**Background**

A small firm surveys radiation in laboratories and other sensitive buildings. Its staff carry a gamma probe from room to room and note dose and place by hand. They want a small three-wheeled robot that maps a room and logs the dose against position. The firm will use the robots itself and hire some out, and needs 50 a year.

**Goals**

- Move in any direction and turn on the spot, at 0.4 m/s on the level, and climb a 10 degree ramp.
- See walls all round at up to 10 m.
- Carry the firm's probes, which share a shank 22 mm across and 24 mm long and weigh up to 0.4 kg with shielding.
- Run for two hours at an average of 15 W.
- Stop within 0.2 m when the stop is pressed or power fails, without help from software. It must not drive off on its charging lead.

**Constraints**

- It travels in a case with 310 x 260 x 145 mm inside, and weighs under 2 kg without a probe.
- Floors are smooth and dry, with edges up to 1 mm. Rooms reach 30 °C.
- Floor dust may be contaminated. Cooling air must enter through a filter at least 60 mm above the floor, and the filter must change from outside.
- People lean on it: the roof must bear a hand's 70 N anywhere.
- It charges from the firm's 19 V adapters with 5.5 x 2.1 mm barrel plugs. The battery must come out without opening the body.
- Parts should cost under 1,500 euros a robot without the probe, and all special tooling together under 5,000 euros.
- The maker is a small instrument workshop. One person assembles each robot with hand tools.

The designer's answer:

**What the loads ask**

With the heaviest probe I plan for 2.1 kg. On a 10 degree ramp that pulls with 2.1 x 9.81 x sin 10° = 3.6 N. The harder case is the hand. A robot on three wheels puts most of a 70 N push on one of them if the hand lands at a corner, so each wheel must take roughly a hand's whole weight while sticking out from the body.

**Where the battery goes**

The obvious plan is a hexagon with three equal drives, 120 degrees apart. Each drive reaches about 72 mm inward from its wall, and a flat pack of three 18650 cells (69 x 56 x 19 mm) fits between their ends only when these stand about 39 mm from the centre. With 60 mm wheel faces the robot is then about 282 x 246 mm over its wheels. That fits the case, but the body's plan is some 15 percent larger than in the layout I choose, and so costs more to make. Laid over the motors, the pack lifts a 143 mm robot to 162 mm, and the case allows 145.

So I stretch the body. Two wheels stand 105 mm from the point where the axles meet, at 60 degrees either side of the control panel, and the third stands 183.5 mm out in a narrow nose. The pack lies between, low down. The body is 220 mm long and 172 mm across the hips. Over the wheels it is 278 x 229 mm. The controller must allow for the unequal wheel distances, which costs only arithmetic.

With the nose wheel at -183.5 mm and the side wheels' contacts at +52.5 mm, a hand at the nose's edge puts 70 x 210.5 / 236 = 62 N on the nose wheel. A third of the robot's weight makes it about 70 N.

**A wheel that carries a hand**

Omni wheels let three fixed drives move the robot in any direction. Catalogue ones of 60 mm are typically rated near 3 kg, or 30 N, so I make them. Each has two rows of five rollers, 12 mm and 36 degrees apart. A row is two 2 mm plates of 6061 aluminium, grooved to trap 2 mm steel pins and screwed together at the arms. The rollers are NBR rubber on brass sleeves, with an outline that follows the wheel's own 30 mm radius, so one row hands over to the other smoothly. At 1,500 rollers a year one small rubber mould pays. The plates are laser-cut, then milled for the grooves.

Putting the wheel straight on a gearmotor's 4 mm shaft is cheapest, but even close to the wall its outer row stands about 22 mm beyond the gearbox's boss: 70 x 22 / 6.2 mm³ = 248 MPa in the shaft, before counting its flat, and over 200 N on the gearbox's small bush. The wheel therefore gets a turned hub in two thin ball bearings, 6700 and 6701, 7.6 mm apart in a milled housing. The outer bearing takes 70 x 33.1 / 7.6 = 305 N and the inner one 70 x 25.5 / 7.6 = 235 N, against static ratings of 530 and 435 N.

Two bearings and a rigidly bolted gearbox would fight over the shaft's line. So the gearmotor floats: the hub centres its shaft, and two shoulder screws in O-rings only stop it from turning. At rated torque each ring carries 0.12 / 0.017 = 7 N. A bent bracket of 2 mm 5052 sheet holds the rings and clamps the housing to the wall. It also stands on the floor.

**Torque and speed**

Toward the nose, two wheels share the ramp: 3.6 / (2 cos 30°) = 2.1 N each, or 0.06 N m at 30 mm. The worst is a climb at a slant, where one side wheel gives about 0.7 of the pull: 3.6 x 0.7 x 0.03 = 0.08 N m. A 25 mm gearmotor with a 34:1 gearbox is rated at 0.12 N m. At 11.1 V it turns at 185 rpm, so the rim runs at 0.58 m/s. Sideways the nose wheel's rim must match the robot's speed, so that is also the limit in the worst direction. With the pack down to 9 V it is 0.47 m/s, less a few percent for load.

**Body and price**

Two injection moulds for the body would break the tooling limit on their own. Folded sheet is cheap, but it would need about twenty loose posts, seats and brackets. I print chassis and cover in PA12 powder, with 3 mm walls, and let the process give me the posts, battery walls, fan seat and screw columns for nothing. Threads are brass inserts. The seam is at 65 mm, with a 2 mm lip, and four screws from below close it. Probe holder, encoder caps and filter frame are printed in the same builds.

**Air that doesn't come off the floor**

About 11 W is freed inside. A 30 mm fan should move 1 l/s against a filter: 11 / (0.001 x 1.2 x 1005) = 9 K rise. Intake slots in the belly would be simplest, but they would suck up the dust in question. The mat sits in the cover's flank, its lowest opening 70 mm up, under a frame with two screws. The fan blows out of the chassis near the nose. A foam pad on the battery's door seals the bay.

**Power, stop and sensors**

The pack holds 11.1 x 3.4 = 37.7 Wh; two hours at 15 W take 30. It drops out through a belly door with two screws, on a keyed plug with enough slack to unplug outside. A 19 V adapter leaves room to charge it at 12.6 V.

A friction brake on each wheel would hold on ramps, but costs three more units and current. Instead relays short the motor windings whenever the stop loop opens or power fails. The loop runs through the stop button and the charging socket's break contact, so a plugged-in robot is braked by wiring alone.

A bought belt-driven lidar with 12 m range sits on the roof, where nothing stands in its view. The probe stands at the left flank, across from fan and converter. The power board stands on posts beside the battery; control board and computer sit on a 3 mm acetal deck. Each motor's six-wire lead comes up through a slot in it, and only leads with the same pin-out share a plug. The lidar's lead has a loop for lifting the cover.

**Putting it together**

Inserts, bearings and clinch nuts go in first, then the panel parts while the chassis is empty; grooves in the floor let a socket wrench reach the lamps' nuts. Each drive is lowered in as a unit and pushed through its wall. Fan, power board, deck, probe and battery follow. The wheels come next: each hub slides in against its bearing, and one set screw is tightened through a hole from below. The cover goes on last, with filter and lidar fitted.

**Check against the brief**

Neither the model that follows nor the figures for case, mass, running time and heat contain the changes called for below yet. Those to stop, ramp, air and 70 N hold up its release, and so do the trial of the shielded probes and the costing.

- Any direction, 0.4 m/s: met, 0.47 m/s before load losses on a low pack. It turns on the spot when all three wheels drive the same way round.
- Ramp: met on torque, 0.08 of 0.12 N m; grip on a smooth ramp is to be tested. Clearance at the crest isn't assured: straight on, the floor rises 118 x tan 5° = 10.3 mm between the wheels, and the battery door's screw heads hang 10.9 mm up. At a slant the gap all but closes, so these screws must be countersunk into the door.
- Sight to 10 m: met on light walls by the lidar's 12 m rating; dark ones reflect less, so its reach there is to be tested.
- Probe: the shank fits a 22.5 mm cup. Even in solid lead the shank weighs only 0.1 kg, so most of a 0.4 kg probe sits above it. A roof at 98 mm would leave at most 12 mm there. So it stands at 113 mm, which leaves at most 27 mm and keeps 2 mm free in the case. Whether that is enough depends on the size of the shielded heads, which the brief doesn't give, so the shielded probes still have to be tried.
- Two hours: met on capacity, with four fifths of the pack used.
- Stop within 0.2 m: on the level I estimate 0.1 m; to be tested. Missed on a 10 degree ramp: shorted motors don't hold, so it creeps, by my estimate at under 0.1 m/s. So each wheel needs its friction brake after all, set by a spring and released by current; torque, room, mass and the pack's share have to be worked out.
- No driving on the lead: met by the socket's contact.
- Case: met, 278 x 229 x 143 mm.
- Mass: met. I budgeted 1.5 kg; the parts add up to about 1.69 kg.
- 1 mm edges: the plates' arms clear the floor by 1.5 mm, so they pass; the pull needed is to be tested. A square 2 mm edge can stop a wheel that moves along its axle.
- 30 °C rooms: 39 °C inside by estimate; to be tested. The charger pauses if the pack passes 40 °C.
- Filtered air: missed, though height and outside access are met. The fan draws a slight vacuum and nothing is sealed at seam or bearings, so leakage is to be tested. Dust can get in that way, so the fan must move behind the mat and blow inward: then every gap leaks outward. Room and flow there are still open.
- 70 N: missed at the roof's long edges, met in the wheel bearings with the hand at the worst corner. The rollers' pins, the printed wheel faces, the roof and the lidar under a hand are to be tested. The roof's long edges lie outside the wheels' triangle, and pressed there near the nose the robot can tip. A fixed foot on either side of the nose, reaching out past the flank, must catch it; its reach is still to be set, and so is its height, which has to clear a ramp's start, taken sideways, as well as its crest.
- Adapter and battery removal: met by a 5.5 x 2.1 mm socket that takes up to 24 V, and by the belly door.
- 50 a year, hand assembly: met by printing, laser cutting and small machined batches. Inserts need a hot tip, bearings and clinch nuts a hand press.
- Price and tooling: not costed. Printed bodies, bought drives and lidar, and a single small mould help, but both sums have to be worked out from quotes, against 1,500 and 5,000 euros, before release.

design.py (build123d, millimetres) builds the pieces and their assembly, and ends with product, the parts list, where each made piece names the folder of its shop programs. Its other words: bodies: what moves as one, the first standing still; joins: how the copies of a body hold; joints: a tree, each at 0 in the pose drawn; holds_by: the pair that keeps a setting, or hand, or load; flexible: thin and springy; couples: gears, screws, belts and cables; rolls: how it runs on the floor; cables: drawn only; order: each copy with the way it comes from, and how far; show: about six seconds of the product at work; along: threaded on before the wire is fixed; in_place: wound, tied or threaded where it sits; yearly: how many are made in a year; spec: the ratings, loads, sizes and flows of such a product; drives: what moves each axis; tools: tool points with their payload; unit: two parts of one bought reducer or screw. Part 1 of 3:

FILE: design.py
"""Three-wheeled holonomic sensor robot. The panel faces +x, the nose -x; the three axles meet above the origin."""
import math

from build123d import *


# Body
PANEL_X, PANEL_HALF = 62, 56  # the control panel: its place and half its width
FACE_W, FACE_ANGLE = 60, 60  # a wheel face: width, and angle of the side faces to the panel
NOSE_X, FLANK_SAG = -158, 5.5
BELLY, SEAM, ROOF = 14.5, 65, 113
BEVEL, BEVEL_H, CORNER_R = 10, 5.5, 2
CREST_X, DROOP = -40, 15  # the roof falls from here to the nose
WALL, FLOOR_T = 3, 2.5
LIP_T, LIP_H, LIP_PLAY = 1.3, 2, 0.3
FLOOR = BELLY + FLOOR_T
FACE_R = PANEL_X * math.cos(math.radians(FACE_ANGLE)) + PANEL_HALF * math.sin(math.radians(FACE_ANGLE))
HIP = (PANEL_X - FACE_W * math.sin(math.radians(FACE_ANGLE)), PANEL_HALF + FACE_W * math.cos(math.radians(FACE_ANGLE)))
COLUMNS = [(-8, 70), (-8, -70), (-90, 39.5), (-90, -39.5)]  # cover screws
COLUMN_D, COLUMN_BORE, COLUMN_SEAT = 10, 6.5, 6
BOSS_D, INSERT_D, INSERT_L, INSERT_HOLE = 8, 4, 6, 7.5  # M3 heat-set inserts
M3_CLEAR, M25_CLEAR, M2_CLEAR = 3.4, 2.7, 2.2
M3_WIDE = 3.6  # where a printed hole pattern meets a bent, cut or printed one
SHEET = 2  # aluminium sheet: star plates, brackets and battery door

# Cooling: the belly is closed. Air comes in through a filter 70 mm up in the cover's right flank, and a fan blows it out near the nose
FILTER_ALONG, FILTER_SCREWS_ALONG, FAN_ALONG = 0.36, 0.24, 0.79  # as parts of the flank: from the hip, and the screws from the filter's middle
FILTER_Z, FAN_Z, AIR_SLOT = 78, 32.3, 2.5
MAT_L, MAT_H, MAT_T, MAT_SQUEEZED, MAT_SEAT, MAT_CORNER = 72, 18, 5, 4.5, 6, 1  # the seat lies so far inside the flank
FILTER_RIM, FILTER_BAR, FILTER_WINDOWS, FRAME_L, FRAME_H, FRAME_T, FRAME_CORNER = 1.5, 1.2, 10, 96, 22, 2, 5
FAN_SIZE, FAN_T, FAN_PITCH, FAN_HOLE, FAN_BORE, FAN_HUB, FAN_BLADES, FAN_STRUT = 30, 10, 24, 3.2, 27.6, 16, 7, 1.8  # standard 30 mm fan
FAN_SEAT, FAN_SEAT_RIM, FAN_SCREW_CLEAR, FAN_SPOT_D, FAN_SPOT, GRILLE_PITCH, GRILLE_SLOTS = 2, 2.5, 3, 5.6, 2, 4, 7

# Omni wheels; heights along the axle count from the outside of the wall
WHEEL_R = 30
ROLLERS, ROLLER_D, ROLLER_L, ROLLER_EDGE = 5, 13, 19.4, 0.8
SLEEVE_D, SLEEVE_BORE, SLEEVE_L = 4, 2.1, 19.9  # 0.6 of end play in the laser-cut notch
PIN_D, PIN_L = 2, 24
PIN_R = WHEEL_R - ROLLER_D / 2
STAR_R, NOTCH_W, NOTCH_GAP, TIP_R, NOTCH_R = 28.5, 20.5, 0.6, 1.2, 1
STAR_BORE, BOLT_R, BOLT_HOLES, BOLT_HOLE_D = 12, 11, 6, 3.2
ARM_SCREW_R, ARM_SINK_D = 23.5, 4.5
INNER_ROW, ROW_PITCH = 19.5, 12
SPACER_L, SPACER_BORE = ROW_PITCH - 2 * SHEET, 12.1
DOWEL_D, DOWEL_L, DOWEL_CLEAR, DOWEL_POCKET = 2, 14, 2.2, 1.3  # between two bolt holes: it clocks all four plates
NECK_D, FLANGE_D, FLANGE_T, PILOT_D, PILOT_L = 13, 28, 4.5, 11.95, 15.5
FLANGE_TOP = INNER_ROW - SHEET
HUB_SCREWS, BOLT_TURN, LEAD_IN = 3, 22, 0.5
HUB_BORE, HUB_MOUTH, HUB_BORE_L = 4, 4.6, 9.5
SET_SCREW_Z, SET_SCREW_L, KEY_HOLE, KEY_TURN = 2.1, 4, 3.2, -90  # on the shaft's flat, reached from below between the bearings
WHEELS = ("left", "right", "nose")
WHEEL_TURNS = (120, 180, 300)  # how each wheel stands on its hub's bolts

# Wheel bearings and their housing, with the same heights
BEARINGS = {6700: (10, 15, -3.6), 6701: (12, 18, 4)}  # bore, outside, height of the inward face
BEARING_W, RING_WALL, SEAT_PRESS, SEAT_LEAD, JOURNAL_PLAY = 4, 0.7, 0.01, 0.3, 0.01
HUB_START, NECK_START, JOURNAL_STEP = BEARINGS[6700][2], BEARINGS[6701][2] + BEARING_W, BEARINGS[6701][2] - 0.2
HOUSING_D, HOUSING_T, HOUSING_CHAMFER, HOUSING_CORNER, HOUSING_PLAY = 24, 3, 1.5, 4, 0.6
HOUSING_EDGE = [(10, -12.5), (22.5, 4), (22.5, 14), (10, 27)]
HOUSING_BACK = -WALL - HOUSING_T
SHOULDER_D, RELIEF_D, RELIEF_L = 16.6, 13.5, 0.6  # both touch an outer ring only
SPIGOT_D, SPIGOT_PLAY, SPIGOT_L, SPIGOT_LEAD = 9, 0.03, 1.8, 0.2  # centres the bracket

# The gearmotor floats: its shaft in the hub centres it, and two shoulder screws in rubber rings only keep it from turning
BOSS_CLEAR, HEAD_POCKET_D, HEAD_POCKET_L = 7.4, 7.8, 2.5  # room round the gearbox's boss and the screws' heads
STEP_D, STEP_L, STEP_THREAD, STEP_HEAD_D, STEP_HEAD_H = 4, 2.5, 4, 7, 1.5  # the shoulder is 0.5 longer than the bracket is thick
MOUNT_CORD, MOUNT_HOLE, MOUNT_MOUTH = 1, 5.7, 6.1  # O-ring 4 x 1, squeezed by 15 %

# Gearmotor, 25 mm standard: two M3 holes 17 apart, 7 mm boss, 4 mm D shaft
GEARBOX_D, GEARBOX_L, CAN_D, CAN_L, GEAR_RATIO = 25, 21, 24.4, 31, 34
MOTOR_BOSS_D, MOTOR_BOSS_PLAY, MOTOR_BOSS_H, MOTOR_SCREW_R, MOTOR_THREAD_L = 7, 0.04, 2.5, 8.5, 5
SHAFT_D, SHAFT_L, SHAFT_FLAT, FLAT_L, SHAFT_INSIDE = 3.98, 12, 1.5, 8, 8
ARMATURE_D, ARMATURE_L = 16, 22
ENCODER_Z, MOTOR_PLUG_Y = -(GEARBOX_L + CAN_L + MOTOR_BOSS_H), 9.5
MAGNET_D, MAGNET_T, MAGNET_END = 14, 3.5, ENCODER_Z - 6.5

# Encoder cap, about the axle: a hood over the magnet disc that snaps on the motor's can from above
CAP_WALL, CAP_PLAY, CAP_END_GAP, CAP_LOW, CAP_TAPER = 1.2, 0.3, 1.5, 12, (5, 3.7)  # the taper clears the other side's cap
CAP_RIB_R, CAP_RIB_GAP, CAP_WINDOW, CAP_SILL = 11.5, 18, 14.5, 7.5  # a rib between can and board; a window for the socket
CLIP_L, CLIP_SLIT, CLIP_NECK, CLIP_BARB, CLIP_GRIP = 6, 1, 10, 0.5, 0.02

# Motor bracket, about the axle
BRACKET_HALF, BRACKET_TOP, BRACKET_LOW, BRACKET_CUT = 23, 28, -8, 11
FOOT_W, FOOT_L, FOOT_HOLE, BEND_R, CLINCH_HOLE = 12, 18, 12, 2, 4.2
FOOT_X, FOOT_Y = BRACKET_HALF - FOOT_W / 2, FLOOR - WHEEL_R
FOOT_BEND_Y = FOOT_Y + SHEET + BEND_R
WALL_NUTS = [(-17.5, 9), (17.5, 9), (-6.5, 22), (6.5, 22)]
WALL_SCREWS = [WALL_NUTS[:3], WALL_NUTS[:2] + WALL_NUTS[3:], WALL_NUTS]

# Panel
PANEL_THREAD, PANEL_HOLE, BEZEL_D, PANEL_NUT_AF, PANEL_NUT_H = 12, 12.3, 15, 14, 3
BUTTON_Y, BUTTON_Z, BUTTON_D, BUTTON_HEAD, BUTTON_TRAVEL, BUTTON_THREAD, BUTTON_DEPTH = 13, 31.5, 10.8, 4.5, 1.5, 12, 18
RING_T, RING_SEAT = 1.2, 13  # the bright ring on each button's black collar
LAMP_Y, LAMP_Z, LAMP_HEAD, LAMP_DEPTH, LED_D = 33, 26.5, 2.5, 12, 5
JACK_Z, JACK_FLANGE, JACK_HEAD, JACK_DEPTH, JACK_FLATS, JACK_MOUTH = 53.5, 13.8, 2, 14, 11, 6.3  # for a 5.5 x 2.1 barrel plug
TAB_X, TAB_L, TAB_W = 2.5, 5, 2.2  # solder tabs
WRENCH_D, WRENCH_L = 21, 50  # room for a 14 mm socket on each lamp's nut

# Lidar, about the head's axis on the roof
LIDAR_X, HEAD_D, HEAD_TOP, HEAD_TURN = 9.5, 71, 30, 167
LIDAR_SEAT, LIDAR_PLATE, LIDAR_TIP, LIDAR_TAIL, LIDAR_HOLE = 2, 6, -61, 37, 3
LIDAR_EDGE = [(32.5, 33), (-4, 36.5), (-45, 22.5)]
LIDAR_SCREWS = [(28, 28), (28, -28), (-42, 20), (-42, -20)]  # standard pattern: 56 and 40 across, 70 along
WELL_R, WELL_ANGLES = 28, (0, 129, -129)
SPIN_MOTOR_X, SPIN_MOTOR_D, SPIN_MOTOR_LOW, SKIRT_D = -47, 24, -18, 56
BELT_D, BELT_Z, BELT_HEAD_R, BELT_PULLEY_R = 1.5, 8.2, 34.6, 5.75
LIDAR_PLUG, SKIRT_H, LIDAR_BEARING, LIDAR_BEARING_Z = (-4, -16, -12), 7.9, (35, 47, 7), -2
HEAD_WALL, HEAD_FLOOR, EYES, EYE_Z = 1.5, 10, ((-13, 8), (13, 12)), 19.5  # laser and lens
SMALL_INSERT_D, SMALL_INSERT_L = 3.5, 4  # M2.5

# Battery, three 18650 cells side by side, in a bay with a door in the belly
PACK_AT, PACK_L, PACK_W, PACK_H, GUARD_T = (-44, -15), 69, 56, 19, 4
PAD_T, PAD_SQUEEZED, PAD_GRIP, PAD_CORNER = 3, 2, 0.4, 0.5  # the pad's edge seals the bay's opening
PACK_TOP = BELLY + PAD_SQUEEZED + PACK_H
DOOR_SPAN, DOOR_LAP, DOOR_EAR, BRIDGE_W, BRIDGE_T = 67, 3, 4.5, 20, 4
CRADLE_T, CRADLE_H, CRADLE_LEG, CRADLE_PLAY = 2, 10, 12, 0.5
PACK_PLUG_AT, PACK_PLUG, PACK_PLUG_NOSE, PACK_PLUG_PITCH, PACK_WIRE_D = (-22, -16), (12, 11, 5.5), (10, 6, 3.6), 3.5, 1.8  # an MR30 pair on top of the pack, which comes out with it
PACK_WIRE_Z, PACK_WIRE_PITCH, PACK_LOOP = PACK_TOP + PACK_PLUG[2] / 2, 1.9, (-59, 2)  # the corner of the lead's slack loop
SADDLE_AT, SADDLE, SADDLE_BAR, SADDLE_TOP = (-80, 19), (6, 6.5), 2, PACK_WIRE_Z - PACK_WIRE_D / 2  # the lead is tied down here
TIE_W, TIE_T, TIE_HEAD, TIE_PLAY = 2.5, 1, (3.6, 4.7, 5), 1  # standard 2.5 mm cable tie

# Deck, in the robot's plan, with a waist that leaves the battery's plug free
DECK_Z, DECK_T = 48, 3
DECK_TOP = DECK_Z + DECK_T
DECK_EDGE = [(36, 46), (8, 62), (-4, 62), (-14, 46), (-14, 39), (-22, 31), (-50, 31), (-55, 22), (-73, 22), (-78, 30), (-92, 30), (-97, 37), (-105, 37)]
DECK_POSTS = [(1, 57), (1, -57), (-100, 32), (-100, -32)]  # beside the boards, so that the deck lifts off with them
RISER_X, RISER_SLOT = -26, (12, 15.5)  # the motor leads and their plugs come up here
DECK_VENTS, VENT = [(-65.5, y) for y in (-13, 0, 13)], (44, 6)
STANDOFF_L, STANDOFF_STUD, STANDOFF_AF, STANDOFF_DEPTH = 6, 6, 5, 4.5
BOARD_Z, BOARD_T = DECK_TOP + STANDOFF_L, 1.6

# Gamma probe and its holder, on two posts beside the deck, across the robot from converter and fan
PROBE_AT, PROBE_D, PROBE_L, PROBE_LEAD_Z, PROBE_SLEEVE = (-30, -46), 22, 24, 19, 3
CUP_D, CUP_H, CUP_FOOT, CUP_SEAT, CUP_PLAY, CUP_EAR_Y, CUP_TURN = 28, 22, 3, 8, 0.5, 18.5, 60
CUP_LUG, CUP_LUG_W, CUP_LUG_TURN, CUP_SCREW_Z = 18, 8, 40, 18  # the set screw lies above the chassis' rim

# Boards, each about its own middle. Sockets: JST series, ways, x, y, turn
JST = {"PH": (2, 1.95, 4.5, 6, 8, 0.75), "XH": (2.5, 2.45, 5.75, 7, 9.8, 0.95), "VH": (3.96, 1.95, 8.5, 9.4, 14, 1.7)}  # pitch, end, depth, height, mated height, hole
JST_OFFSET = -0.55
POWER_AT, POWER_Z = (-42, 42), FLOOR + 6.5
POWER_EDGE = [(-41, -18.5), (39, -18.5), (50, 0.5), (50, 9), (37, 9), (37, 21), (11, 21), (-41, 1.5)]
POWER_HOLES, POWER_HOLE_D = [(-36.5, -14), (22, -14), (32.5, 16.5), (-6, 8.5)], 3.5
POWER_SOCKETS = {"battery": ("VH", 3, -24, -12, 0), "link": ("XH", 10, 14, 13, 0), "charger": ("XH", 3, 43, 5, 0), "fan": ("PH", 2, -36.5, -3.5, 270),
                 "status lamp": ("PH", 4, 32, -14, 0)}
FUSE_AT, FUSE_PINS, FUSE_PIN_HOLE, HOLDER = (-25, -2.5), (9.92, 3.4), 1.78, (16, 6.7, 7.4)  # for a mini blade fuse
BLADE, BLADE_PITCH, CONTACT_GRIP, WIRE_D = (2.8, 0.8), 8.1, 0.04, 1.1
CONTROL_AT, CONTROL_SIZE, CONTROL_HOLE_GRID, BOARD_CORNER = (11, 0), (50, 90), (41, 81), 2
# Only leads with the same pin-out have the same plug
CONTROL_SOCKETS = {"left": ("PH", 6, -18, -20, 90), "right": ("PH", 6, -18, 20, 90), "nose": ("PH", 6, -18, 0, 270), "computer": ("XH", 6, -7, -39, 0),
                   "lidar": ("PH", 7, 20, 0, 90), "probe": ("PH", 5, 9, -39, 0), "link": ("XH", 10, 2, 39, 0),
                   "power button": ("PH", 3, 20, -13.5, 90), "stop button": ("XH", 2, 20, 13.5, 90), "power lamp": ("PH", 2, 20, -30, 90)}
COMPUTER_AT, COMPUTER_SIZE, COMPUTER_HOLE_GRID, COMPUTER_HOLE_X = (-75.5, 0), (85, 56), (58, 49), 10  # Raspberry Pi hole pattern
GPIO_Y, GPIO_PITCH, GPIO_ROW, GPIO_BASE, GPIO_PIN, GPIO_PLUG_H = -24.5, 2.54, 20, 2.5, 0.64, 9
GPIO_KEYS = (17, 20)  # these pins are clipped and their ways blanked: turned round or shifted, the plug doesn't go on

UP, DOWN = (Align.CENTER, Align.CENTER, Align.MIN), (Align.CENTER, Align.CENTER, Align.MAX)
FLIP = Rot(180, 0, 0)


def wall_plane(angle, radius, side=0, height=WHEEL_R):
    """On the outside of a wall: x to the right, y up, z outward."""
    out = Vector(1, 0, 0).rotate(Axis.Z, angle)
    right = Vector(0, 0, 1).cross(out)
    return Plane(out * radius + right * side + Vector(0, 0, height), right, out)


def flank_plane(along, height):
    """On the outside of the right flank: x toward the nose, y up, z outward."""
    return Plane(FLANK @ along + Vector(0, 0, height), FLANK % along, (FLANK % along).cross(Vector(0, 0, 1)))


def grid(middle, size):
    return [(middle[0] + i * size[0] / 2, middle[1] + j * size[1] / 2) for i in (-1, 1) for j in (-1, 1)]


FLANK = SagittaArc(HIP, (NOSE_X, FACE_W / 2), FLANK_SAG)
FAN = flank_plane(FAN_ALONG, FAN_Z)
FAN_HOLES = grid((0, 0), (FAN_PITCH, FAN_PITCH))
FILTER = flank_plane(FILTER_ALONG, FILTER_Z)
FILTER_SCREWS = [flank_plane(FILTER_ALONG + s * FILTER_SCREWS_ALONG, FILTER_Z).location for s in (-1, 1)]
ENCODER_SOCKET = Pos(0, MOTOR_PLUG_Y, ENCODER_Z - BOARD_T) * FLIP
WALLS = [wall_plane(-FACE_ANGLE, FACE_R), wall_plane(FACE_ANGLE, FACE_R), wall_plane(180, -NOSE_X)]
BUTTONS = [wall_plane(0, PANEL_X, s * BUTTON_Y, BUTTON_Z) for s in (-1, 1)]
LAMPS = [wall_plane(0, PANEL_X, s * LAMP_Y, LAMP_Z) for s in (-1, 1)]
JACK = wall_plane(0, PANEL_X, 0, JACK_Z)
FEET = [tuple(wall.from_local_coords((s * FOOT_X, 0, HOUSING_BACK - FOOT_HOLE)))[:2] for wall in WALLS for s in (-1, 1)]
DOOR_SCREWS = [Pos(PACK_AT[0], PACK_AT[1] + s * DOOR_SPAN / 2, BELLY) * FLIP for s in (-1, 1)]
POWER_POSTS = [(POWER_AT[0] + x, POWER_AT[1] + y) for x, y in POWER_HOLES]
CUP_EARS = [tuple(Vector(PROBE_AT) + Vector(0, s * CUP_EAR_Y).rotate(Axis.Z, CUP_TURN))[:2] for s in (-1, 1)]
POSTS = [(*p, z) for posts, z in ((DECK_POSTS, DECK_Z), (POWER_POSTS, POWER_Z), (CUP_EARS, DECK_TOP)) for p in posts]
STANDOFFS = grid(CONTROL_AT, CONTROL_HOLE_GRID) + grid((COMPUTER_AT[0] + COMPUTER_HOLE_X, COMPUTER_AT[1]), COMPUTER_HOLE_GRID)
CUP_SCREW = Rot(0, 0, CUP_LUG_TURN) * Pos(0, CUP_LUG, CUP_SCREW_Z) * Rot(-90, 0, 0)
RISERS = [(RISER_X, CONTROL_AT[1] + CONTROL_SOCKETS[wheel][3]) for wheel in WHEELS]


# ---------------------------------------------------------------- body

def plan(inset=0, corner=0):
    """The body from above: panel, two wheel faces, two hollow flanks and the nose."""
    with BuildSketch() as outline:
        with BuildLine():
            Polyline((PANEL_X, 0), (PANEL_X, PANEL_HALF), HIP)
            add(FLANK)
            Line((NOSE_X, FACE_W / 2), (NOSE_X, 0))
            mirror(about=Plane.XZ)
        make_face()
        if inset:
            offset(amount=-inset, kind=Kind.INTERSECTION)
        if corner:
            fillet(outline.vertices(), corner)
    return outline.sketch


def band(outer, inner):
    """A strip along the wall, between two insets."""
    with BuildSketch() as strip:
        add(plan(outer, CORNER_R / 2))
        add(plan(inner), mode=Mode.SUBTRACT)
    return strip.sketch


def columns():
    """The four screw columns from above, each tied to its flank."""
    with BuildSketch() as section:
        for x, y in COLUMNS:
            with Locations((x, y + math.copysign(COLUMN_D / 2, y))):
                SlotCenterToCenter(COLUMN_D, COLUMN_D, rotation=90)
        add(plan(WALL / 2), mode=Mode.INTERSECT)
    return section.sketch


def make_chassis():
    with BuildPart() as chassis:
        extrude(Plane.XY.offset(BELLY) * plan(0, CORNER_R), amount=SEAM - BELLY)
        chamfer(chassis.edges().group_by(Axis.Z)[0], LEAD_IN)
        extrude(Plane.XY.offset(FLOOR) * plan(WALL), amount=SEAM - FLOOR, mode=Mode.SUBTRACT)
        extrude(Plane.XY.offset(FLOOR) * columns(), amount=SEAM - FLOOR)
        extrude(Plane.XY.offset(SEAM) * band(WALL - LIP_T, WALL), amount=LIP_H)
        with BuildSketch(Plane.XY.offset(FLOOR)):  # low walls that locate the battery
            with Locations(PACK_AT):
                Rectangle(PACK_L + 2 * (CRADLE_PLAY + CRADLE_T), PACK_W + 2 * (CRADLE_PLAY + CRADLE_T))
                Rectangle(PACK_L - 2 * CRADLE_LEG, 2 * PACK_W, mode=Mode.SUBTRACT)
                Rectangle(2 * PACK_L, PACK_W / 2 + CRADLE_PLAY, align=(Align.CENTER, Align.MIN), mode=Mode.SUBTRACT)  # the motors' ends pass here as the drives go in
        extrude(amount=CRADLE_H)
        with Locations((*PACK_AT, FLOOR)):  # the door's pad presses the battery up against this bridge
            Box(BRIDGE_W, DOOR_SPAN + BOSS_D, PACK_TOP + BRIDGE_T - FLOOR, align=UP)
        with Locations((*SADDLE_AT, SADDLE_TOP)):  # saddle for the battery's lead, with a tunnel for the tie
            Box(*SADDLE, SADDLE_TOP - FLOOR, align=DOWN)
            with Locations((0, 0, -SADDLE_BAR)):
                Box(SADDLE[0], TIE_W + TIE_PLAY, TIE_T + TIE_PLAY, align=DOWN, mode=Mode.SUBTRACT)
        for x, y, top in POSTS:  # for deck, power board and probe holder
            with Locations((x, y, top)):
                Cylinder(BOSS_D / 2, top - FLOOR, align=DOWN)
                Cylinder(INSERT_D / 2, INSERT_HOLE, align=DOWN, mode=Mode.SUBTRACT)
        with Locations((*PACK_AT, BELLY)):
            Box(PACK_L + 2 * CRADLE_PLAY, PACK_W + 2 * CRADLE_PLAY, PACK_TOP - BELLY, align=UP, mode=Mode.SUBTRACT)
        with Locations(*DOOR_SCREWS):
            Cylinder(INSERT_D / 2, INSERT_HOLE, align=DOWN, mode=Mode.SUBTRACT)
        with BuildSketch(FAN.offset(-WALL - FAN_SEAT)):  # a flat seat for the fan
            Rectangle(FAN_SIZE + 2 * FAN_SEAT_RIM, FAN_SIZE + 2 * FAN_SEAT_RIM)
        extrude(amount=FAN_SEAT + WALL / 2)
        with BuildSketch(FAN.offset(LEAD_IN)):  # its grille
            with GridLocations(GRILLE_PITCH, 0, GRILLE_SLOTS, 1):
                Rectangle(AIR_SLOT, FAN_BORE)
            Circle(FAN_BORE / 2, mode=Mode.INTERSECT)
            with Locations(*FAN_HOLES):
                Circle(FAN_SPOT_D / 2 + 1, mode=Mode.SUBTRACT)
        extrude(amount=-LEAD_IN - WALL - FAN_SEAT, mode=Mode.SUBTRACT)
        with Locations(FAN.offset(LEAD_IN)), Locations(*FAN_HOLES):
            CounterBoreHole(FAN_SCREW_CLEAR / 2, FAN_SPOT_D / 2, LEAD_IN + FAN_SPOT, LEAD_IN + WALL + FAN_SEAT)
        with Locations(*[Pos(x, y, BELLY) * FLIP for x, y in COLUMNS]):  # cover screws
            CounterBoreHole(M3_WIDE / 2, COLUMN_BORE / 2, SEAM - COLUMN_SEAT - BELLY)
        with Locations(*[(x, y, BELLY) for x, y in FEET]):
            Cylinder(M3_WIDE / 2, FLOOR_T, align=UP, mode=Mode.SUBTRACT)
        for wall, screws in zip(WALLS, WALL_SCREWS):
            with BuildSketch(wall):
                Circle((HOUSING_D + HOUSING_PLAY) / 2)  # for the bearing housing
                with Locations(*screws):
                    Circle(M3_WIDE / 2)
            extrude(amount=-WALL, mode=Mode.SUBTRACT)
        with BuildSketch(*BUTTONS, *LAMPS):
            Circle(PANEL_HOLE / 2)
        extrude(amount=-WALL, mode=Mode.SUBTRACT)
        with Locations(*[lamp.offset(-WALL) for lamp in LAMPS]):
            Cylinder(WRENCH_D / 2, WRENCH_L, align=DOWN, mode=Mode.SUBTRACT)
        with BuildSketch(JACK):
            Circle(PANEL_HOLE / 2)
            Rectangle(PANEL_HOLE, JACK_FLATS + PANEL_HOLE - PANEL_THREAD, mode=Mode.INTERSECT)  # flats keep the socket from turning
        extrude(amount=-WALL, mode=Mode.SUBTRACT)
    return chassis.part


def hood(inset):
    """The cover's solid shape, or the room under it: upright walls, a bevel all round, a roof that droops to the nose."""
    top = ROOF - inset
    with BuildPart() as shape:
        with BuildSketch(Plane.XZ):
            with BuildLine():
                fall = TangentArc((CREST_X, top), (NOSE_X, top - DROOP), tangent=(-1, 0))
                Polyline(fall @ 1, (NOSE_X, SEAM), (PANEL_X, SEAM), (PANEL_X, top), fall @ 0)
            make_face()
        extrude(amount=HIP[1] + WALL, both=True)
        extrude(plan(inset), amount=ROOF + WALL, dir=(0, 0, 1), mode=Mode.INTERSECT)
        slope = shape.faces().filter_by(lambda face: face.normal_at().Z > 0.5).sort_by(Axis.X)[0]
        chamfer(slope.edges().sort_by(Axis.X)[1:-1], BEVEL, BEVEL_H, reference=slope)  # along both flanks
        eave = Vector(shape.vertices().group_by(Axis.X)[0].sort_by(Axis.Z)[2])
        split(bisect_by=Plane(eave, z_dir=(-BEVEL_H - 2 * DROOP * BEVEL / (CREST_X - NOSE_X), 0, BEVEL)), keep=Keep.BOTTOM)
        for angle, radius in ((0, PANEL_X), (FACE_ANGLE, FACE_R), (-FACE_ANGLE, FACE_R)):
            edge = wall_plane(angle, radius - inset - BEVEL, 0, top)
            split(bisect_by=Plane(edge.origin, z_dir=edge.z_dir * BEVEL_H + Vector(0, 0, BEVEL)), keep=Keep.BOTTOM)
    return shape.part


def filter_windows():
    """The openings on either side of the filter mat."""
    pitch = (MAT_L - 2 * FILTER_RIM + FILTER_BAR) / FILTER_WINDOWS
    with BuildSketch() as windows:
        with GridLocations(pitch, 0, FILTER_WINDOWS, 1):
            Rectangle(pitch - FILTER_BAR, MAT_H - 2 * FILTER_RIM)
    return windows.sketch


def make_cover():
    ears = [(LIDAR_X + x, y, ROOF) for x, y in LIDAR_SCREWS]
    with BuildPart() as ribs:  # screw columns, lidar bosses and the filter's box
        extrude(Plane.XY.offset(SEAM) * columns(), amount=ROOF - SEAM)
        with Locations(*ears):
            Cylinder(BOSS_D / 2, 2 * SMALL_INSERT_L, align=DOWN)
        with Locations(FILTER), Locations((0, -MAT_H / 2 - FILTER_RIM)):
            Box(MAT_L + 2 * BOSS_D, MAT_H + 2 * FILTER_RIM, MAT_SEAT + FILTER_RIM, align=(Align.CENTER, Align.MIN, Align.MAX))
        with Locations(*FILTER_SCREWS):
            Cylinder(BOSS_D / 2, INSERT_HOLE + FILTER_RIM, align=DOWN)
    with BuildPart() as room:
        add(hood(WALL))
        add(ribs.part, mode=Mode.SUBTRACT)
    with BuildPart() as cover:
        add(hood(0))
        crest = cover.edges().filter_by_position(Axis.X, CREST_X - 1, CREST_X + 1).filter_by(GeomType.LINE)
        fillet([edge for edge in cover.edges().filter_by_position(Axis.Z, SEAM + 1, ROOF + 1) if edge not in crest], CORNER_R)
        add(room.part, mode=Mode.SUBTRACT)
        extrude(Plane.XY.offset(SEAM) * band(WALL - LIP_T - LIP_PLAY, WALL + LIP_PLAY), amount=LIP_H + LIP_PLAY, mode=Mode.SUBTRACT)
        with BuildSketch(Plane.XY.offset(ROOF)):  # the lidar's board and motor hang through here
            with Locations((LIDAR_X, 0)):
                Circle(SKIRT_D / 2 + LIP_PLAY)
                SlotCenterPoint((SPIN_MOTOR_X / 2, 0), (SPIN_MOTOR_X, 0), SPIN_MOTOR_D + 2 * LIP_PLAY)
        extrude(amount=-2 * WALL, mode=Mode.SUBTRACT)
        with BuildSketch(FILTER):  # the filter's pocket, beside the computer and open to the outside
            RectangleRounded(MAT_L, MAT_H, MAT_CORNER)
        extrude(amount=MAT_SEAT, both=True, mode=Mode.SUBTRACT)
        extrude(FILTER.offset(-MAT_SEAT) * filter_windows(), amount=-FILTER_RIM, mode=Mode.SUBTRACT)
        with Locations(*FILTER_SCREWS):
            Hole(INSERT_D / 2, INSERT_HOLE)
        with Locations(*ears):
            Cylinder(SMALL_INSERT_D / 2, SMALL_INSERT_L + 2, align=DOWN, mode=Mode.SUBTRACT)
        with Locations(*[(x, y, SEAM) for x, y in COLUMNS]):
            Cylinder(INSERT_D / 2, INSERT_HOLE, align=UP, mode=Mode.SUBTRACT)
    return cover.part


def make_filter_frame():
    """It lies on the hollow flank, and its rim squeezes the mat's edge on the pocket's floor"""
    with BuildPart() as frame:
        with BuildSketch(FILTER):
            RectangleRounded(FRAME_L, FRAME_H, FRAME_CORNER)
        extrude(amount=MAT_SEAT, both=True)
        extrude(plan(-FRAME_T), amount=ROOF, dir=(0, 0, 1), mode=Mode.INTERSECT)
        extrude(plan(), amount=ROOF, dir=(0, 0, 1), mode=Mode.SUBTRACT)
        with BuildSketch(FILTER.offset(MAT_SQUEEZED - MAT_SEAT)):
            RectangleRounded(MAT_L - 2 * LIP_PLAY, MAT_H - 2 * LIP_PLAY, MAT_CORNER)
        extrude(amount=MAT_SEAT - MAT_SQUEEZED + FRAME_T - LEAD_IN)
        with Locations(FILTER.offset(MAT_T - MAT_SEAT)):  # the bars only touch the mat
            Box(MAT_L - 2 * FILTER_RIM, MAT_H - 2 * FILTER_RIM, MAT_T, align=DOWN, mode=Mode.SUBTRACT)
        extrude(FILTER * filter_windows(), amount=MAT_SEAT, both=True, mode=Mode.SUBTRACT)
        with Locations(*FILTER_SCREWS):
            Hole(M3_WIDE / 2, 2 * FRAME_T)
    return frame.part


def make_filter_mat():
    with BuildPart() as mat:
        with BuildSketch():
            RectangleRounded(MAT_L, MAT_H, MAT_CORNER)
        extrude(amount=MAT_T)
    return mat.part


# ---------------------------------------------------------------- wheels

def star_outline():
    """Five arms, the first along x, with a notch for a roller between each two."""
    with BuildSketch() as notch:
        with Locations((2 * PIN_R, 0)):
            Circle(WHEEL_R + NOTCH_GAP)
        with Locations((PIN_R, 0)):
            Rectangle(2 * ROLLER_D, NOTCH_W, mode=Mode.INTERSECT)
        fillet(notch.vertices().group_by(Axis.X)[0], NOTCH_R)
    with BuildSketch() as star:
        Circle(STAR_R)
        with PolarLocations(0, ROLLERS, 180 / ROLLERS):
            add(notch.sketch, mode=Mode.SUBTRACT)
        fillet([v for v in star.vertices() if math.hypot(v.X, v.Y) > STAR_R - 0.01 and abs(v.Y) > 0.01], TIP_R)
    return star.sketch


def grooved_star():
    """z = 0 is the grooved face, which meets the other plate of its row."""
    with BuildPart() as groove:  # half of a pin's bed
        with BuildSketch():
            SlotCenterToCenter(PIN_L, PIN_D, rotation=90)
            split(bisect_by=Plane.YZ)
        revolve(axis=Axis.Y)
    with BuildPart() as plate:
        with BuildSketch():
            add(star_outline())
            Circle(STAR_BORE / 2, mode=Mode.SUBTRACT)
            with PolarLocations(BOLT_R, BOLT_HOLES):
                Circle(BOLT_HOLE_D / 2, mode=Mode.SUBTRACT)
            with PolarLocations(ARM_SCREW_R, ROLLERS):
                Circle(M2_CLEAR / 2, mode=Mode.SUBTRACT)
        extrude(amount=SHEET)
        with PolarLocations(PIN_R, ROLLERS, 180 / ROLLERS):
            add(groove.part, mode=Mode.SUBTRACT)
    return plate.part


def make_back_star():
    with BuildPart() as plate:
        add(grooved_star())
        with Locations((0, -BOLT_R)):  # the dowel passes here
            Hole(DOWEL_CLEAR / 2)
    return plate.part


def make_front_star():
    with BuildPart() as plate:
        add(grooved_star())
        with Locations((0, BOLT_R)):  # takes the dowel's end
            Cylinder(DOWEL_CLEAR / 2, DOWEL_POCKET, align=UP, mode=Mode.SUBTRACT)
        with Locations((0, 0, SHEET)), PolarLocations(ARM_SCREW_R, ROLLERS):
            CounterSinkHole(M2_CLEAR / 2, ARM_SINK_D / 2, counter_sink_angle=90)
    return plate.part


def make_roller_tread():
    with BuildPart() as tread:
        with BuildSketch(Plane.XZ) as section:
            with Locations((-PIN_R, 0)):
                Circle(WHEEL_R)  # the tread is an arc of the wheel's own circle
            with Locations((SLEEVE_D / 2, 0)):
                Rectangle(ROLLER_D, ROLLER_L, align=(Align.MIN, Align.CENTER), mode=Mode.INTERSECT)
            fillet(section.vertices().group_by(Axis.X)[1], ROLLER_EDGE)
        revolve(axis=Axis.Z)
    return tread.part


def make_roller_sleeve():
    with BuildPart() as sleeve:  # its ends stand proud of the rubber and take the thrust
        Cylinder(SLEEVE_D / 2, SLEEVE_L)
        Hole(SLEEVE_BORE / 2)
    return sleeve.part


def make_row_spacer():
    with BuildPart() as spacer:
        Cylinder(FLANGE_D / 2, SPACER_L, align=UP)
        Hole(SPACER_BORE / 2)
        chamfer(spacer.edges().filter_by(GeomType.CIRCLE), LEAD_IN)
        with PolarLocations(BOLT_R, BOLT_HOLES):
            Hole(BOLT_HOLE_D / 2)
        with Locations((0, BOLT_R)):  # 2 H7 for the m6 dowel
            Hole(DOWEL_D / 2)
    return spacer.part


def make_wheel_hub():
    """z = 0 lies in the outside of the chassis wall. The neck's end stops on the outer bearing's inner ring."""
    journals = [(BEARINGS[6700][0] - JOURNAL_PLAY, HUB_START, JOURNAL_STEP), (BEARINGS[6701][0] - JOURNAL_PLAY, JOURNAL_STEP, NECK_START)]
    steps = [(NECK_D, NECK_START, FLANGE_TOP - FLANGE_T), (FLANGE_D, FLANGE_TOP - FLANGE_T, FLANGE_TOP), (PILOT_D, FLANGE_TOP, FLANGE_TOP + PILOT_L)]
    with BuildPart() as hub:
        for d, low, high in journals + steps:
            with Locations((0, 0, low)):
                Cylinder(d / 2, high - low, align=UP)
        rims = hub.edges().filter_by(GeomType.CIRCLE)
        levels = rims.group_by(Axis.Z)
        chamfer(levels[0] + levels[1].sort_by(SortBy.RADIUS)[-1:] + levels[-1] + rims.group_by(SortBy.RADIUS)[-1], LEAD_IN)
        with Locations(Pos(0, 0, HUB_START) * FLIP):  # 4 H7 for the motor's D shaft
            CounterSinkHole(HUB_BORE / 2, HUB_MOUTH / 2, HUB_BORE_L, counter_sink_angle=90)
        with Locations((0, 0, FLANGE_TOP)), PolarLocations(BOLT_R, HUB_SCREWS, BOLT_TURN):
            Cylinder(1.5, FLANGE_T, align=DOWN, mode=Mode.SUBTRACT)  # M3
        with Locations(Pos(0, 0, SET_SCREW_Z) * Rot(0, 90, 0)):
            Cylinder(1.5, NECK_D, align=UP, mode=Mode.SUBTRACT)  # M3 set screw
    return hub.part


def housing_plate():
    with BuildSketch() as plate:
        Polygon(*HOUSING_EDGE, *[(-x, y) for x, y in reversed(HOUSING_EDGE)], align=None)
        fillet(plate.vertices(), HOUSING_CORNER)
    return plate.sketch


def make_bearing_housing():
    """Heights as for the hub. Its plate is clamped between wall and bracket, and nothing of it touches the gearmotor"""
    (_, inner_d, inner_z), (_, outer_d, outer_z) = BEARINGS.values()
    with BuildPart() as housing:
        extrude(Plane.XY.offset(HOUSING_BACK) * housing_plate(), amount=HOUSING_T)
        with Locations((0, 0, HOUSING_BACK)):
            Cylinder(HOUSING_D / 2, NECK_START - HOUSING_BACK, align=UP)
            Cylinder((SPIGOT_D - SPIGOT_PLAY) / 2, SPIGOT_L, align=DOWN)
        chamfer(housing.edges().group_by(Axis.Z)[-1], HOUSING_CHAMFER)
        chamfer(housing.edges().group_by(Axis.Z)[0], SPIGOT_LEAD)
        with Locations((0, 0, NECK_START)):  # the seats are N7
            CounterSinkHole((outer_d - SEAT_PRESS) / 2, outer_d / 2 + SEAT_LEAD, BEARING_W, counter_sink_angle=90)
        with Locations((0, 0, outer_z)):
            Cylinder(SHOULDER_D / 2, outer_z - inner_z - BEARING_W, align=DOWN, mode=Mode.SUBTRACT)
        with Locations((0, 0, inner_z + BEARING_W)):
            Cone((inner_d - SEAT_PRESS) / 2, (inner_d - SEAT_PRESS) / 2 + SEAT_LEAD, SEAT_LEAD, align=DOWN, mode=Mode.SUBTRACT)
            Cylinder((inner_d - SEAT_PRESS) / 2, BEARING_W, align=DOWN, mode=Mode.SUBTRACT)
            Cylinder(RELIEF_D / 2, BEARING_W + RELIEF_L, align=DOWN, mode=Mode.SUBTRACT)
        with Locations(Pos(0, 0, HOUSING_BACK - SPIGOT_L) * FLIP):  # the gearbox's boss floats in this bore
            CounterSinkHole(BOSS_CLEAR / 2, BOSS_CLEAR / 2 + SEAT_LEAD, counter_sink_angle=90)
        with Locations((0, 0, HOUSING_BACK)), GridLocations(2 * MOTOR_SCREW_R, 0, 2, 1):  # for the motor screws' heads
            Cylinder(HEAD_POCKET_D / 2, HEAD_POCKET_L, align=UP, mode=Mode.SUBTRACT)
        with Locations(*WALL_NUTS):
            Hole(M3_WIDE / 2)
        with Locations(Rot(0, 0, KEY_TURN) * Pos(0, 0, SET_SCREW_Z) * Rot(0, 90, 0)):
            Cylinder(KEY_HOLE / 2, HOUSING_D, align=UP, mode=Mode.SUBTRACT)
    return housing.part



def bracket_face(stock=0):
    """stock: by how much the holes that are drilled afterwards stay under size."""
    with BuildSketch() as face:
        with BuildLine():
            Polyline((0, BRACKET_LOW), (BRACKET_HALF - FOOT_W, BRACKET_LOW), (BRACKET_HALF - FOOT_W, FOOT_BEND_Y), (BRACKET_HALF, FOOT_BEND_Y),
                     (BRACKET_HALF, BRACKET_TOP - BRACKET_CUT), (BRACKET_HALF - BRACKET_CUT, BRACKET_TOP), (0, BRACKET_TOP))
            mirror(about=Plane.YZ)
        make_face()
        fillet([v for v in face.vertices() if v.Y > 0], BEND_R)
        Circle((SPIGOT_D - stock) / 2, mode=Mode.SUBTRACT)  # 9 H7 for the housing's spigot
        with GridLocations(2 * MOTOR_SCREW_R, 0, 2, 1):  # for the motor's rubber rings
            Circle((MOUNT_HOLE - stock) / 2, mode=Mode.SUBTRACT)
        with Locations(*WALL_NUTS):
            Circle((CLINCH_HOLE - stock) / 2, mode=Mode.SUBTRACT)
    return face.sketch


def make_motor_bracket():
    """About the axle; z = 0 lies against the bearing housing, and the two feet stand on the floor."""
    with BuildPart() as bracket:
        extrude(bracket_face(), amount=SHEET, dir=(0, 0, -1))
        with GridLocations(2 * MOTOR_SCREW_R, 0, 2, 1):
            CounterSinkHole(MOUNT_HOLE / 2, MOUNT_MOUTH / 2, SHEET, counter_sink_angle=90)
        for side in (-1, 1):
            with BuildSketch(Plane.YZ.offset(side * FOOT_X)):
                with BuildLine():
                    outer = RadiusArc((FOOT_BEND_Y, 0), (FOOT_Y, -SHEET - BEND_R), -SHEET - BEND_R)
                    inner = RadiusArc((FOOT_BEND_Y, -SHEET), (FOOT_Y + SHEET, -SHEET - BEND_R), -BEND_R)
                    Polyline(outer @ 1, (FOOT_Y, -FOOT_L), (FOOT_Y + SHEET, -FOOT_L), inner @ 1)
                    Line(outer @ 0, inner @ 0)
                make_face()
            extrude(amount=FOOT_W / 2, both=True)
            with Locations(Pos(side * FOOT_X, FOOT_Y, -FOOT_HOLE) * Rot(-90, 0, 0)):
                Cylinder(CLINCH_HOLE / 2, SHEET, align=UP, mode=Mode.SUBTRACT)
    return bracket.part


def arch(radius, low):
    """Round above the axle, with upright sides down to so far below it."""
    with BuildSketch() as section:
        Circle(radius)
        split(bisect_by=Plane.XZ, keep=Keep.BOTTOM)
        Rectangle(2 * radius, low, align=(Align.CENTER, Align.MAX))
    return section.sketch


def cap_hood(wall, front):
    """The cap's solid shape, or without a wall the room in it."""
    half, back = CAN_D / 2 + CAP_PLAY + wall, MAGNET_END - CAP_END_GAP - wall
    with BuildPart() as shape:
        with BuildSketch(Plane.XZ):
            side = [(half, front), (half, back + CAP_TAPER[0] + wall / 2), (half - CAP_TAPER[1], back)]
            Polygon(*[(-x, z) for x, z in side], *reversed(side), align=None)
        extrude(amount=CAN_D, both=True)
        extrude(arch(half, CAP_LOW), amount=-back, dir=(0, 0, -1), mode=Mode.INTERSECT)
    return shape.part


def make_encoder_cap():
    """z = 0 lies in the gearbox's face. The hood is open toward the floor only; its rib locates it, and the socket clocks it."""
    can_end, outside = -GEARBOX_L - CAN_L, CAN_D / 2 + CAP_PLAY + CAP_WALL
    with BuildPart() as cap:
        with BuildSketch(Plane.XY.offset(can_end + CLIP_SLIT + CLIP_L)):
            Circle(outside)
            Circle(CAN_D / 2 - CLIP_GRIP, mode=Mode.SUBTRACT)
            with Locations((0, -math.sqrt(CLIP_BARB * (CAN_D - CLIP_BARB)))):
                Rectangle(2 * CAN_D, CAN_D, align=(Align.CENTER, Align.MAX), mode=Mode.SUBTRACT)
        extrude(amount=-CLIP_L - CLIP_SLIT - CAP_PLAY)
        with Locations((0, 0, can_end + CLIP_SLIT)), GridLocations(CLIP_NECK + CAN_D, 0, 2, 1):  # slits free the clip's arms
            Box(CAN_D, 2 * CAN_D, CLIP_SLIT + CAP_PLAY, align=DOWN, mode=Mode.SUBTRACT)
        add(cap_hood(CAP_WALL, can_end - CAP_PLAY))
        add(cap_hood(0, ENCODER_Z + CAP_PLAY), mode=Mode.SUBTRACT)
        with BuildSketch(Plane.XY.offset(can_end)):
            add(arch(CAP_RIB_R, CAP_LOW))
            Rectangle(CAP_RIB_GAP, 2 * CAN_D, mode=Mode.INTERSECT)
        extrude(amount=-MOTOR_BOSS_H, mode=Mode.SUBTRACT)
        with Locations((0, CAP_SILL, ENCODER_Z - BOARD_T + CAP_PLAY)):
            Box(CAP_WINDOW, CAN_D, CAN_D, align=(Align.CENTER, Align.MIN, Align.MAX), mode=Mode.SUBTRACT)
    return cap.part


def make_deck():
    with BuildPart() as deck:
        with BuildSketch() as outline:
            Polygon(*DECK_EDGE, *[(x, -y) for x, y in reversed(DECK_EDGE)], align=None)
            fillet(outline.vertices(), DECK_T)
            with Locations(*RISERS):
                RectangleRounded(*RISER_SLOT, BOARD_CORNER, mode=Mode.SUBTRACT)
            with Locations(*DECK_VENTS):
                SlotOverall(*VENT, mode=Mode.SUBTRACT)
            with Locations(*DECK_POSTS):
                Circle(M3_WIDE / 2, mode=Mode.SUBTRACT)
            with Locations(*STANDOFFS):
                Circle(M25_CLEAR / 2, mode=Mode.SUBTRACT)
        extrude(amount=DECK_T)
    return deck.part


def make_battery_door():
    with BuildPart() as door:
        with BuildSketch() as outline:
            Rectangle(PACK_L + 2 * DOOR_LAP, PACK_W + 2 * DOOR_LAP)
            Rectangle(BRIDGE_W, DOOR_SPAN + 2 * DOOR_EAR)
            fillet(outline.vertices(), DOOR_LAP)
            with GridLocations(0, DOOR_SPAN, 1, 2):
                Circle(M3_WIDE / 2, mode=Mode.SUBTRACT)
        extrude(amount=SHEET)
    return door.part


def make_battery_pad():
    with BuildPart() as pad:
        with BuildSketch():
            RectangleRounded(PACK_L + 2 * (CRADLE_PLAY + PAD_GRIP), PACK_W + 2 * (CRADLE_PLAY + PAD_GRIP), PAD_CORNER)
        extrude(amount=PAD_T)
    return pad.part


def make_probe_holder():
    with BuildPart() as holder:
        with BuildSketch():
            SlotCenterToCenter(2 * CUP_EAR_Y, COLUMN_D, rotation=90)
            with GridLocations(0, 2 * CUP_EAR_Y, 1, 2):
                Circle(M3_CLEAR / 2, mode=Mode.SUBTRACT)
        extrude(amount=CUP_FOOT)
        Cylinder(CUP_D / 2, CUP_H, align=UP)
        with Locations(Rot(0, 0, CUP_LUG_TURN)):  # lug for the set screw
            Box(CUP_LUG_W, CUP_LUG, CUP_H, align=(Align.CENTER, Align.MIN, Align.MIN))
        with Locations((0, 0, CUP_H)):
            CounterSinkHole((PROBE_D + CUP_PLAY) / 2, (PROBE_D + CUP_PLAY) / 2 + LEAD_IN, CUP_H - CUP_SEAT, counter_sink_angle=90)
        with Locations(CUP_SCREW):
            Cylinder(INSERT_D / 2, CUP_LUG / 2, align=DOWN, mode=Mode.SUBTRACT)
    return holder.part


def socket_pins(series, ways, x=0, y=0, turn=0):
    return [Pos(x, y) * Rot(0, 0, turn) * Pos((k - (ways - 1) / 2) * JST[series][0], 0) for k in range(ways)]


def make_power_board():
    with BuildPart() as board:
        with BuildSketch() as outline:
            Polygon(*POWER_EDGE, align=None)
            fillet(outline.vertices(), BOARD_CORNER)
            with Locations(*POWER_HOLES):
                Circle(POWER_HOLE_D / 2, mode=Mode.SUBTRACT)
            with Locations(*grid(FUSE_AT, FUSE_PINS)):
                Circle(FUSE_PIN_HOLE / 2, mode=Mode.SUBTRACT)
            for socket in POWER_SOCKETS.values():
                with Locations(*socket_pins(*socket)):
                    Circle(JST[socket[0]][5] / 2, mode=Mode.SUBTRACT)
        extrude(amount=BOARD_T)
    return board.part


def make_control_board():
    with BuildPart() as board:
        with BuildSketch():
            RectangleRounded(*CONTROL_SIZE, BOARD_CORNER)
            with GridLocations(*CONTROL_HOLE_GRID, 2, 2):
                Circle(M25_CLEAR / 2, mode=Mode.SUBTRACT)
            for socket in CONTROL_SOCKETS.values():
                with Locations(*socket_pins(*socket)):
                    Circle(JST[socket[0]][5] / 2, mode=Mode.SUBTRACT)
        extrude(amount=BOARD_T)
    return board.part


# ---------------------------------------------------------------- bought units

def make_motor_case():
    """The gearbox's face lies on z = 0."""
    with BuildPart() as case:
        Cylinder(CAN_D / 2, GEARBOX_L + CAN_L, align=DOWN)
        fillet(case.edges().group_by(Axis.Z)[0], 1)
        Cylinder(GEARBOX_D / 2, GEARBOX_L, align=DOWN)
        Cylinder((MOTOR_BOSS_D - MOTOR_BOSS_PLAY) / 2, MOTOR_BOSS_H, align=UP)  # holds the bronze output bush
        Cylinder(MOTOR_BOSS_D / 2, -ENCODER_Z, align=DOWN)  # holds the rear bush
        Cylinder(SHAFT_D / 2 + 0.03, 2 * SHAFT_INSIDE + 0.2, mode=Mode.SUBTRACT)
        Hole(1.03)
        with Locations((0, 0, -GEARBOX_L - CAN_L / 2)):
            Cylinder(ARMATURE_D / 2 + 0.4, ARMATURE_L + 1, mode=Mode.SUBTRACT)  # between the magnets
        with GridLocations(2 * MOTOR_SCREW_R, 0, 2, 1):
            Cylinder(1.5, MOTOR_THREAD_L, align=DOWN, mode=Mode.SUBTRACT)
    return case.part


def make_motor_shaft():
    with BuildPart() as shaft:
        with Locations((0, 0, SHAFT_L)):
            Cylinder(SHAFT_D / 2, SHAFT_L + SHAFT_INSIDE, align=DOWN)
        chamfer(shaft.edges().group_by(Axis.Z)[-1], 0.3)
        with Locations((SHAFT_FLAT, 0, SHAFT_L)):
            Box(SHAFT_D, SHAFT_D, FLAT_L, align=(Align.MIN, Align.CENTER, Align.MAX), mode=Mode.SUBTRACT)
    return shaft.part


def make_motor_rotor():
    with BuildPart() as rotor:
        with Locations((0, 0, MAGNET_END)):
            Cylinder(1, -MAGNET_END - SHAFT_INSIDE - 0.5, align=UP)
            Cylinder(MAGNET_D / 2, MAGNET_T, align=UP)  # twelve-pole magnet disc
        with Locations((0, 0, -GEARBOX_L - CAN_L / 2)):
            Cylinder(ARMATURE_D / 2, ARMATURE_L)
    return rotor.part


def make_motor_encoder():
    socket = make_socket("PH", 6)
    with BuildPart() as encoder:
        with Locations((0, 0, ENCODER_Z)):
            Cylinder(CAN_D / 2, BOARD_T, align=DOWN)
            Hole(1.5)
            with PolarLocations(9, 2, 225, 180):
                Box(1.6, 4, 6, align=DOWN)  # Hall sensors
        with Locations(ENCODER_SOCKET):
            add(socket)
    return encoder.part

def make_bearing_ring(kind, inner):
    bore, outside, _ = BEARINGS[kind]
    with BuildPart() as ring:
        Cylinder(bore / 2 + RING_WALL if inner else outside / 2, BEARING_W, align=UP)
        if not inner:
            with Locations((0, 0, 0), (0, 0, BEARING_W)):  # the shields lie below the faces
                Cylinder(outside / 2 - RING_WALL, 0.4, mode=Mode.SUBTRACT)
        Hole(bore / 2 if inner else bore / 2 + RING_WALL + 0.03)
    return ring.part


def make_fan_frame():
    """The air leaves at z = 0, and the leads toward +y."""
    with BuildPart() as frame:
        with BuildSketch():
            RectangleRounded(FAN_SIZE, FAN_SIZE, 2.5)
            Circle(FAN_BORE / 2, mode=Mode.SUBTRACT)
            with Locations(*FAN_HOLES):
                Circle(FAN_HOLE / 2, mode=Mode.SUBTRACT)
        extrude(amount=FAN_T)
        Cylinder(FAN_HUB / 2, FAN_STRUT, align=UP)  # the motor's base
        with PolarLocations(0, 3, 90):
            Box(FAN_SIZE / 2 - LEAD_IN, 3.4, FAN_STRUT, align=(Align.MIN, Align.CENTER, Align.MIN))
        Cylinder(3, FAN_T - 3, align=UP)  # bearing tube
    return frame.part


def make_fan_rotor():
    low, high = FAN_STRUT + 0.4, FAN_T - 0.5
    with BuildPart() as rotor:
        with PolarLocations(FAN_HUB / 2, FAN_BLADES), Locations(Pos(0, 0, (low + high) / 2) * Rot(40, 0, 0)):  # flat blades
            Box(FAN_BORE - FAN_HUB, 9, 0.7)
        with Locations((0, 0, low)):
            Cylinder(FAN_BORE / 2 - 0.5, high - low, align=UP, mode=Mode.INTERSECT)
            Cylinder(FAN_HUB / 2, high - low, align=UP)
        Cylinder(3.03, FAN_T - 2.9, align=UP, mode=Mode.SUBTRACT)
    return rotor.part


def make_lidar_base():
    with BuildSketch() as pear:
        with BuildLine():
            ear, cheek, shoulder = (Vector(p) for p in LIDAR_EDGE)
            other = lambda p: (p.X, -p.Y)
            ThreePointArc(other(ear), (LIDAR_TAIL, 0), ear)
            ThreePointArc(ear, cheek, shoulder)
            ThreePointArc(shoulder, (LIDAR_TIP, 0), other(shoulder))
            ThreePointArc(other(shoulder), other(cheek), other(ear))
        make_face()
        fillet(pear.vertices(), 6)
    with BuildPart() as base:
        extrude(pear.sketch, amount=LIDAR_PLATE, dir=(0, 0, 1))
        chamfer(base.edges().group_by(Axis.Z)[0], LIDAR_SEAT - LEAD_IN)
        Cylinder(SKIRT_D / 2, SKIRT_H, align=DOWN)  # holds the bearing
        with Locations((0, 0, LIDAR_PLATE)):
            CounterBoreHole(LIDAR_BEARING[1] / 2 - 2, LIDAR_BEARING[1] / 2, LIDAR_PLATE - LIDAR_BEARING_Z)
            with Locations(*LIDAR_SCREWS):
                Hole(LIDAR_HOLE / 2)
            with Locations((SPIN_MOTOR_X, 0)):
                Hole(3.25)
    return base.part


def make_lidar_board():
    with BuildPart() as board:
        with Locations((0, 0, -SKIRT_H)):
            Cylinder(SKIRT_D / 2, BOARD_T, align=DOWN)
            Cylinder(9, 8, align=UP)  # coil that feeds the head without contact
        with Locations(LIDAR_PLUG):
            Box(16, 8, 5, align=(Align.CENTER, Align.MIN, Align.CENTER))  # seven-way socket with its plug
    return board.part


def make_lidar_bearing():
    bore, outside, width = LIDAR_BEARING
    with BuildPart() as bearing:  # thin ball bearing 6807
        Cylinder(outside / 2, width, align=UP)
        Hole(bore / 2 + 0.03)
    return bearing.part


def make_lidar_optics():
    with BuildPart() as optics:  # turning board, laser and camera
        with Locations((0, 0, HEAD_FLOOR)):
            Cylinder(WELL_R - 4.5, BOARD_T, align=UP)
            with Locations((12, 0)):
                Box(10, 38, EYE_Z - HEAD_FLOOR + 7, align=UP)
        for y, d in EYES:
            with Locations(Pos(12, y, EYE_Z) * Rot(0, 90, 0)):
                Cylinder(d / 2 - 0.5, 16, align=UP)
    return optics.part


def make_lidar_head():
    """Looks along +x."""
    low, ring = LIDAR_PLATE + LEAD_IN, 2 * BELT_Z - LIDAR_PLATE - LEAD_IN
    with BuildPart() as head:
        with Locations((0, 0, ring)):
            Cylinder(HEAD_D / 2, HEAD_TOP - ring, align=UP)
            fillet(head.edges().group_by(Axis.Z)[-1], 1.2)
            Cylinder(HEAD_D / 2 - 0.3, ring - low, align=DOWN)
            Cylinder(LIDAR_BEARING[0] / 2, ring - LIDAR_BEARING_Z, align=DOWN)  # journal
        with Locations((0, 0, HEAD_FLOOR)):
            Cylinder(HEAD_D / 2 - HEAD_WALL, HEAD_TOP - HEAD_WALL - HEAD_FLOOR, align=UP, mode=Mode.SUBTRACT)
            Cylinder(LIDAR_BEARING[0] / 2 - 3, HEAD_FLOOR - LIDAR_BEARING_Z, align=DOWN, mode=Mode.SUBTRACT)
        with BuildSketch(Plane.XZ):  # belt groove
            with Locations((BELT_HEAD_R - BELT_D / 2, BELT_Z)):
                Rectangle(3, BELT_D + 0.2, align=(Align.MIN, Align.CENTER))
        revolve(axis=Axis.Z, mode=Mode.SUBTRACT)
        with Locations(*[Rot(0, 0, angle) * Pos(WELL_R, 0, HEAD_TOP) for angle in WELL_ANGLES]):
            Cylinder(3.5, HEAD_TOP - HEAD_FLOOR, align=DOWN)
            Hole(2.5, 5)  # screw wells
        for y, d in EYES:
            with Locations(Pos(HEAD_D / 2, y, EYE_Z) * Rot(0, 90, 0)):
                Cylinder(d / 2, 9, align=DOWN, mode=Mode.SUBTRACT)
    return head.part


def make_lidar_motor():
    with BuildPart() as motor:
        Cylinder(SPIN_MOTOR_D / 2, -SPIN_MOTOR_LOW, align=DOWN)
        fillet(motor.edges().group_by(Axis.Z)[0], 1)
        Cylinder(3.2, LIDAR_PLATE, align=UP)
        Cylinder(1.03, 2 * LIDAR_PLATE + 0.2, mode=Mode.SUBTRACT)
    return motor.part


def make_lidar_pulley():
    with BuildPart() as pulley:
        with Locations((0, 0, BELT_Z)):
            Cylinder(BELT_PULLEY_R + 1, 3.4)
            Cylinder(BELT_PULLEY_R + 1, BELT_D + 0.2, mode=Mode.SUBTRACT)
            Cylinder(BELT_PULLEY_R - BELT_D / 2, BELT_D + 0.2)
            Cylinder(1, BELT_Z + LIDAR_PLATE, align=DOWN)
    return pulley.part


def make_lidar_belt():
    lean = math.acos((BELT_HEAD_R - BELT_PULLEY_R) / SPIN_MOTOR_X)
    c, s = math.cos(lean), math.sin(lean)
    with BuildPart() as belt:
        with BuildLine() as run:
            big = ThreePointArc((BELT_HEAD_R * c, -BELT_HEAD_R * s), (BELT_HEAD_R, 0), (BELT_HEAD_R * c, BELT_HEAD_R * s))
            small = ThreePointArc((SPIN_MOTOR_X + BELT_PULLEY_R * c, BELT_PULLEY_R * s), (SPIN_MOTOR_X - BELT_PULLEY_R, 0), (SPIN_MOTOR_X + BELT_PULLEY_R * c, -BELT_PULLEY_R * s))
            Line(big @ 1, small @ 0)
            Line(small @ 1, big @ 0)
        with BuildSketch(Plane(big @ 0, z_dir=big % 0)):
            Circle(BELT_D / 2)
        sweep(path=run.wire())
    return belt.part


def solder_tabs(depth, sides=(-1, 0, 1)):
    """The places of the tabs behind a panel part."""
    return [Pos(side * TAB_X, 0, -depth) for side in sides]


def make_button_body():
    """Panel parts seat on the wall at z = 0."""
    with BuildPart() as body:
        Cylinder(BEZEL_D / 2, BUTTON_HEAD - RING_T, align=UP)
        Cylinder(RING_SEAT / 2, BUTTON_HEAD - RING_T / 2, align=UP)
        Cylinder(PANEL_THREAD / 2, BUTTON_THREAD, align=DOWN)
        Cylinder(PANEL_THREAD / 2 - 1, BUTTON_DEPTH, align=DOWN)
        with Locations(*solder_tabs(BUTTON_DEPTH)):  # normally open, common, normally closed
            Box(0.5, TAB_W, TAB_L, align=DOWN)
        with Locations((0, 0, BUTTON_HEAD)):
            Hole(BUTTON_D / 2 + 0.1, 2.5 + BUTTON_TRAVEL)
    return body.part


def make_button_ring():
    with BuildPart() as ring:
        with Locations((0, 0, BUTTON_HEAD)):
            Cylinder(BEZEL_D / 2, RING_T, align=DOWN)
        fillet(ring.edges().group_by(Axis.Z)[-1], RING_T / 2)
        with Locations(Pos(0, 0, BUTTON_HEAD - RING_T) * FLIP):
            CounterBoreHole(BUTTON_D / 2 + 0.1, RING_SEAT / 2, RING_T / 2)
    return ring.part


def make_button_cap():
    with BuildPart() as cap:
        with Locations((0, 0, BUTTON_HEAD)):
            Cylinder(BUTTON_D / 2, 2.5, align=DOWN)
        fillet(cap.edges().group_by(Axis.Z)[-1], 0.25)
    return cap.part


def make_lamp_bezel():
    with BuildPart() as bezel:
        Cylinder(BEZEL_D / 2, LAMP_HEAD, align=UP)
        fillet(bezel.edges().group_by(Axis.Z)[-1], 1.5)
        Cylinder(PANEL_THREAD / 2, LAMP_DEPTH, align=DOWN)
        with Locations((0, 0, LAMP_HEAD)):
            CounterSinkHole(LED_D / 2, 5.3, 7, counter_sink_angle=90)  # reflector
    return bezel.part


def make_lamp_lens():
    with BuildPart() as lens:
        with Locations((0, 0, LAMP_HEAD)):
            Cylinder(LED_D / 2, 7, align=DOWN)
        fillet(lens.edges().group_by(Axis.Z)[-1], 2.2)
    return lens.part
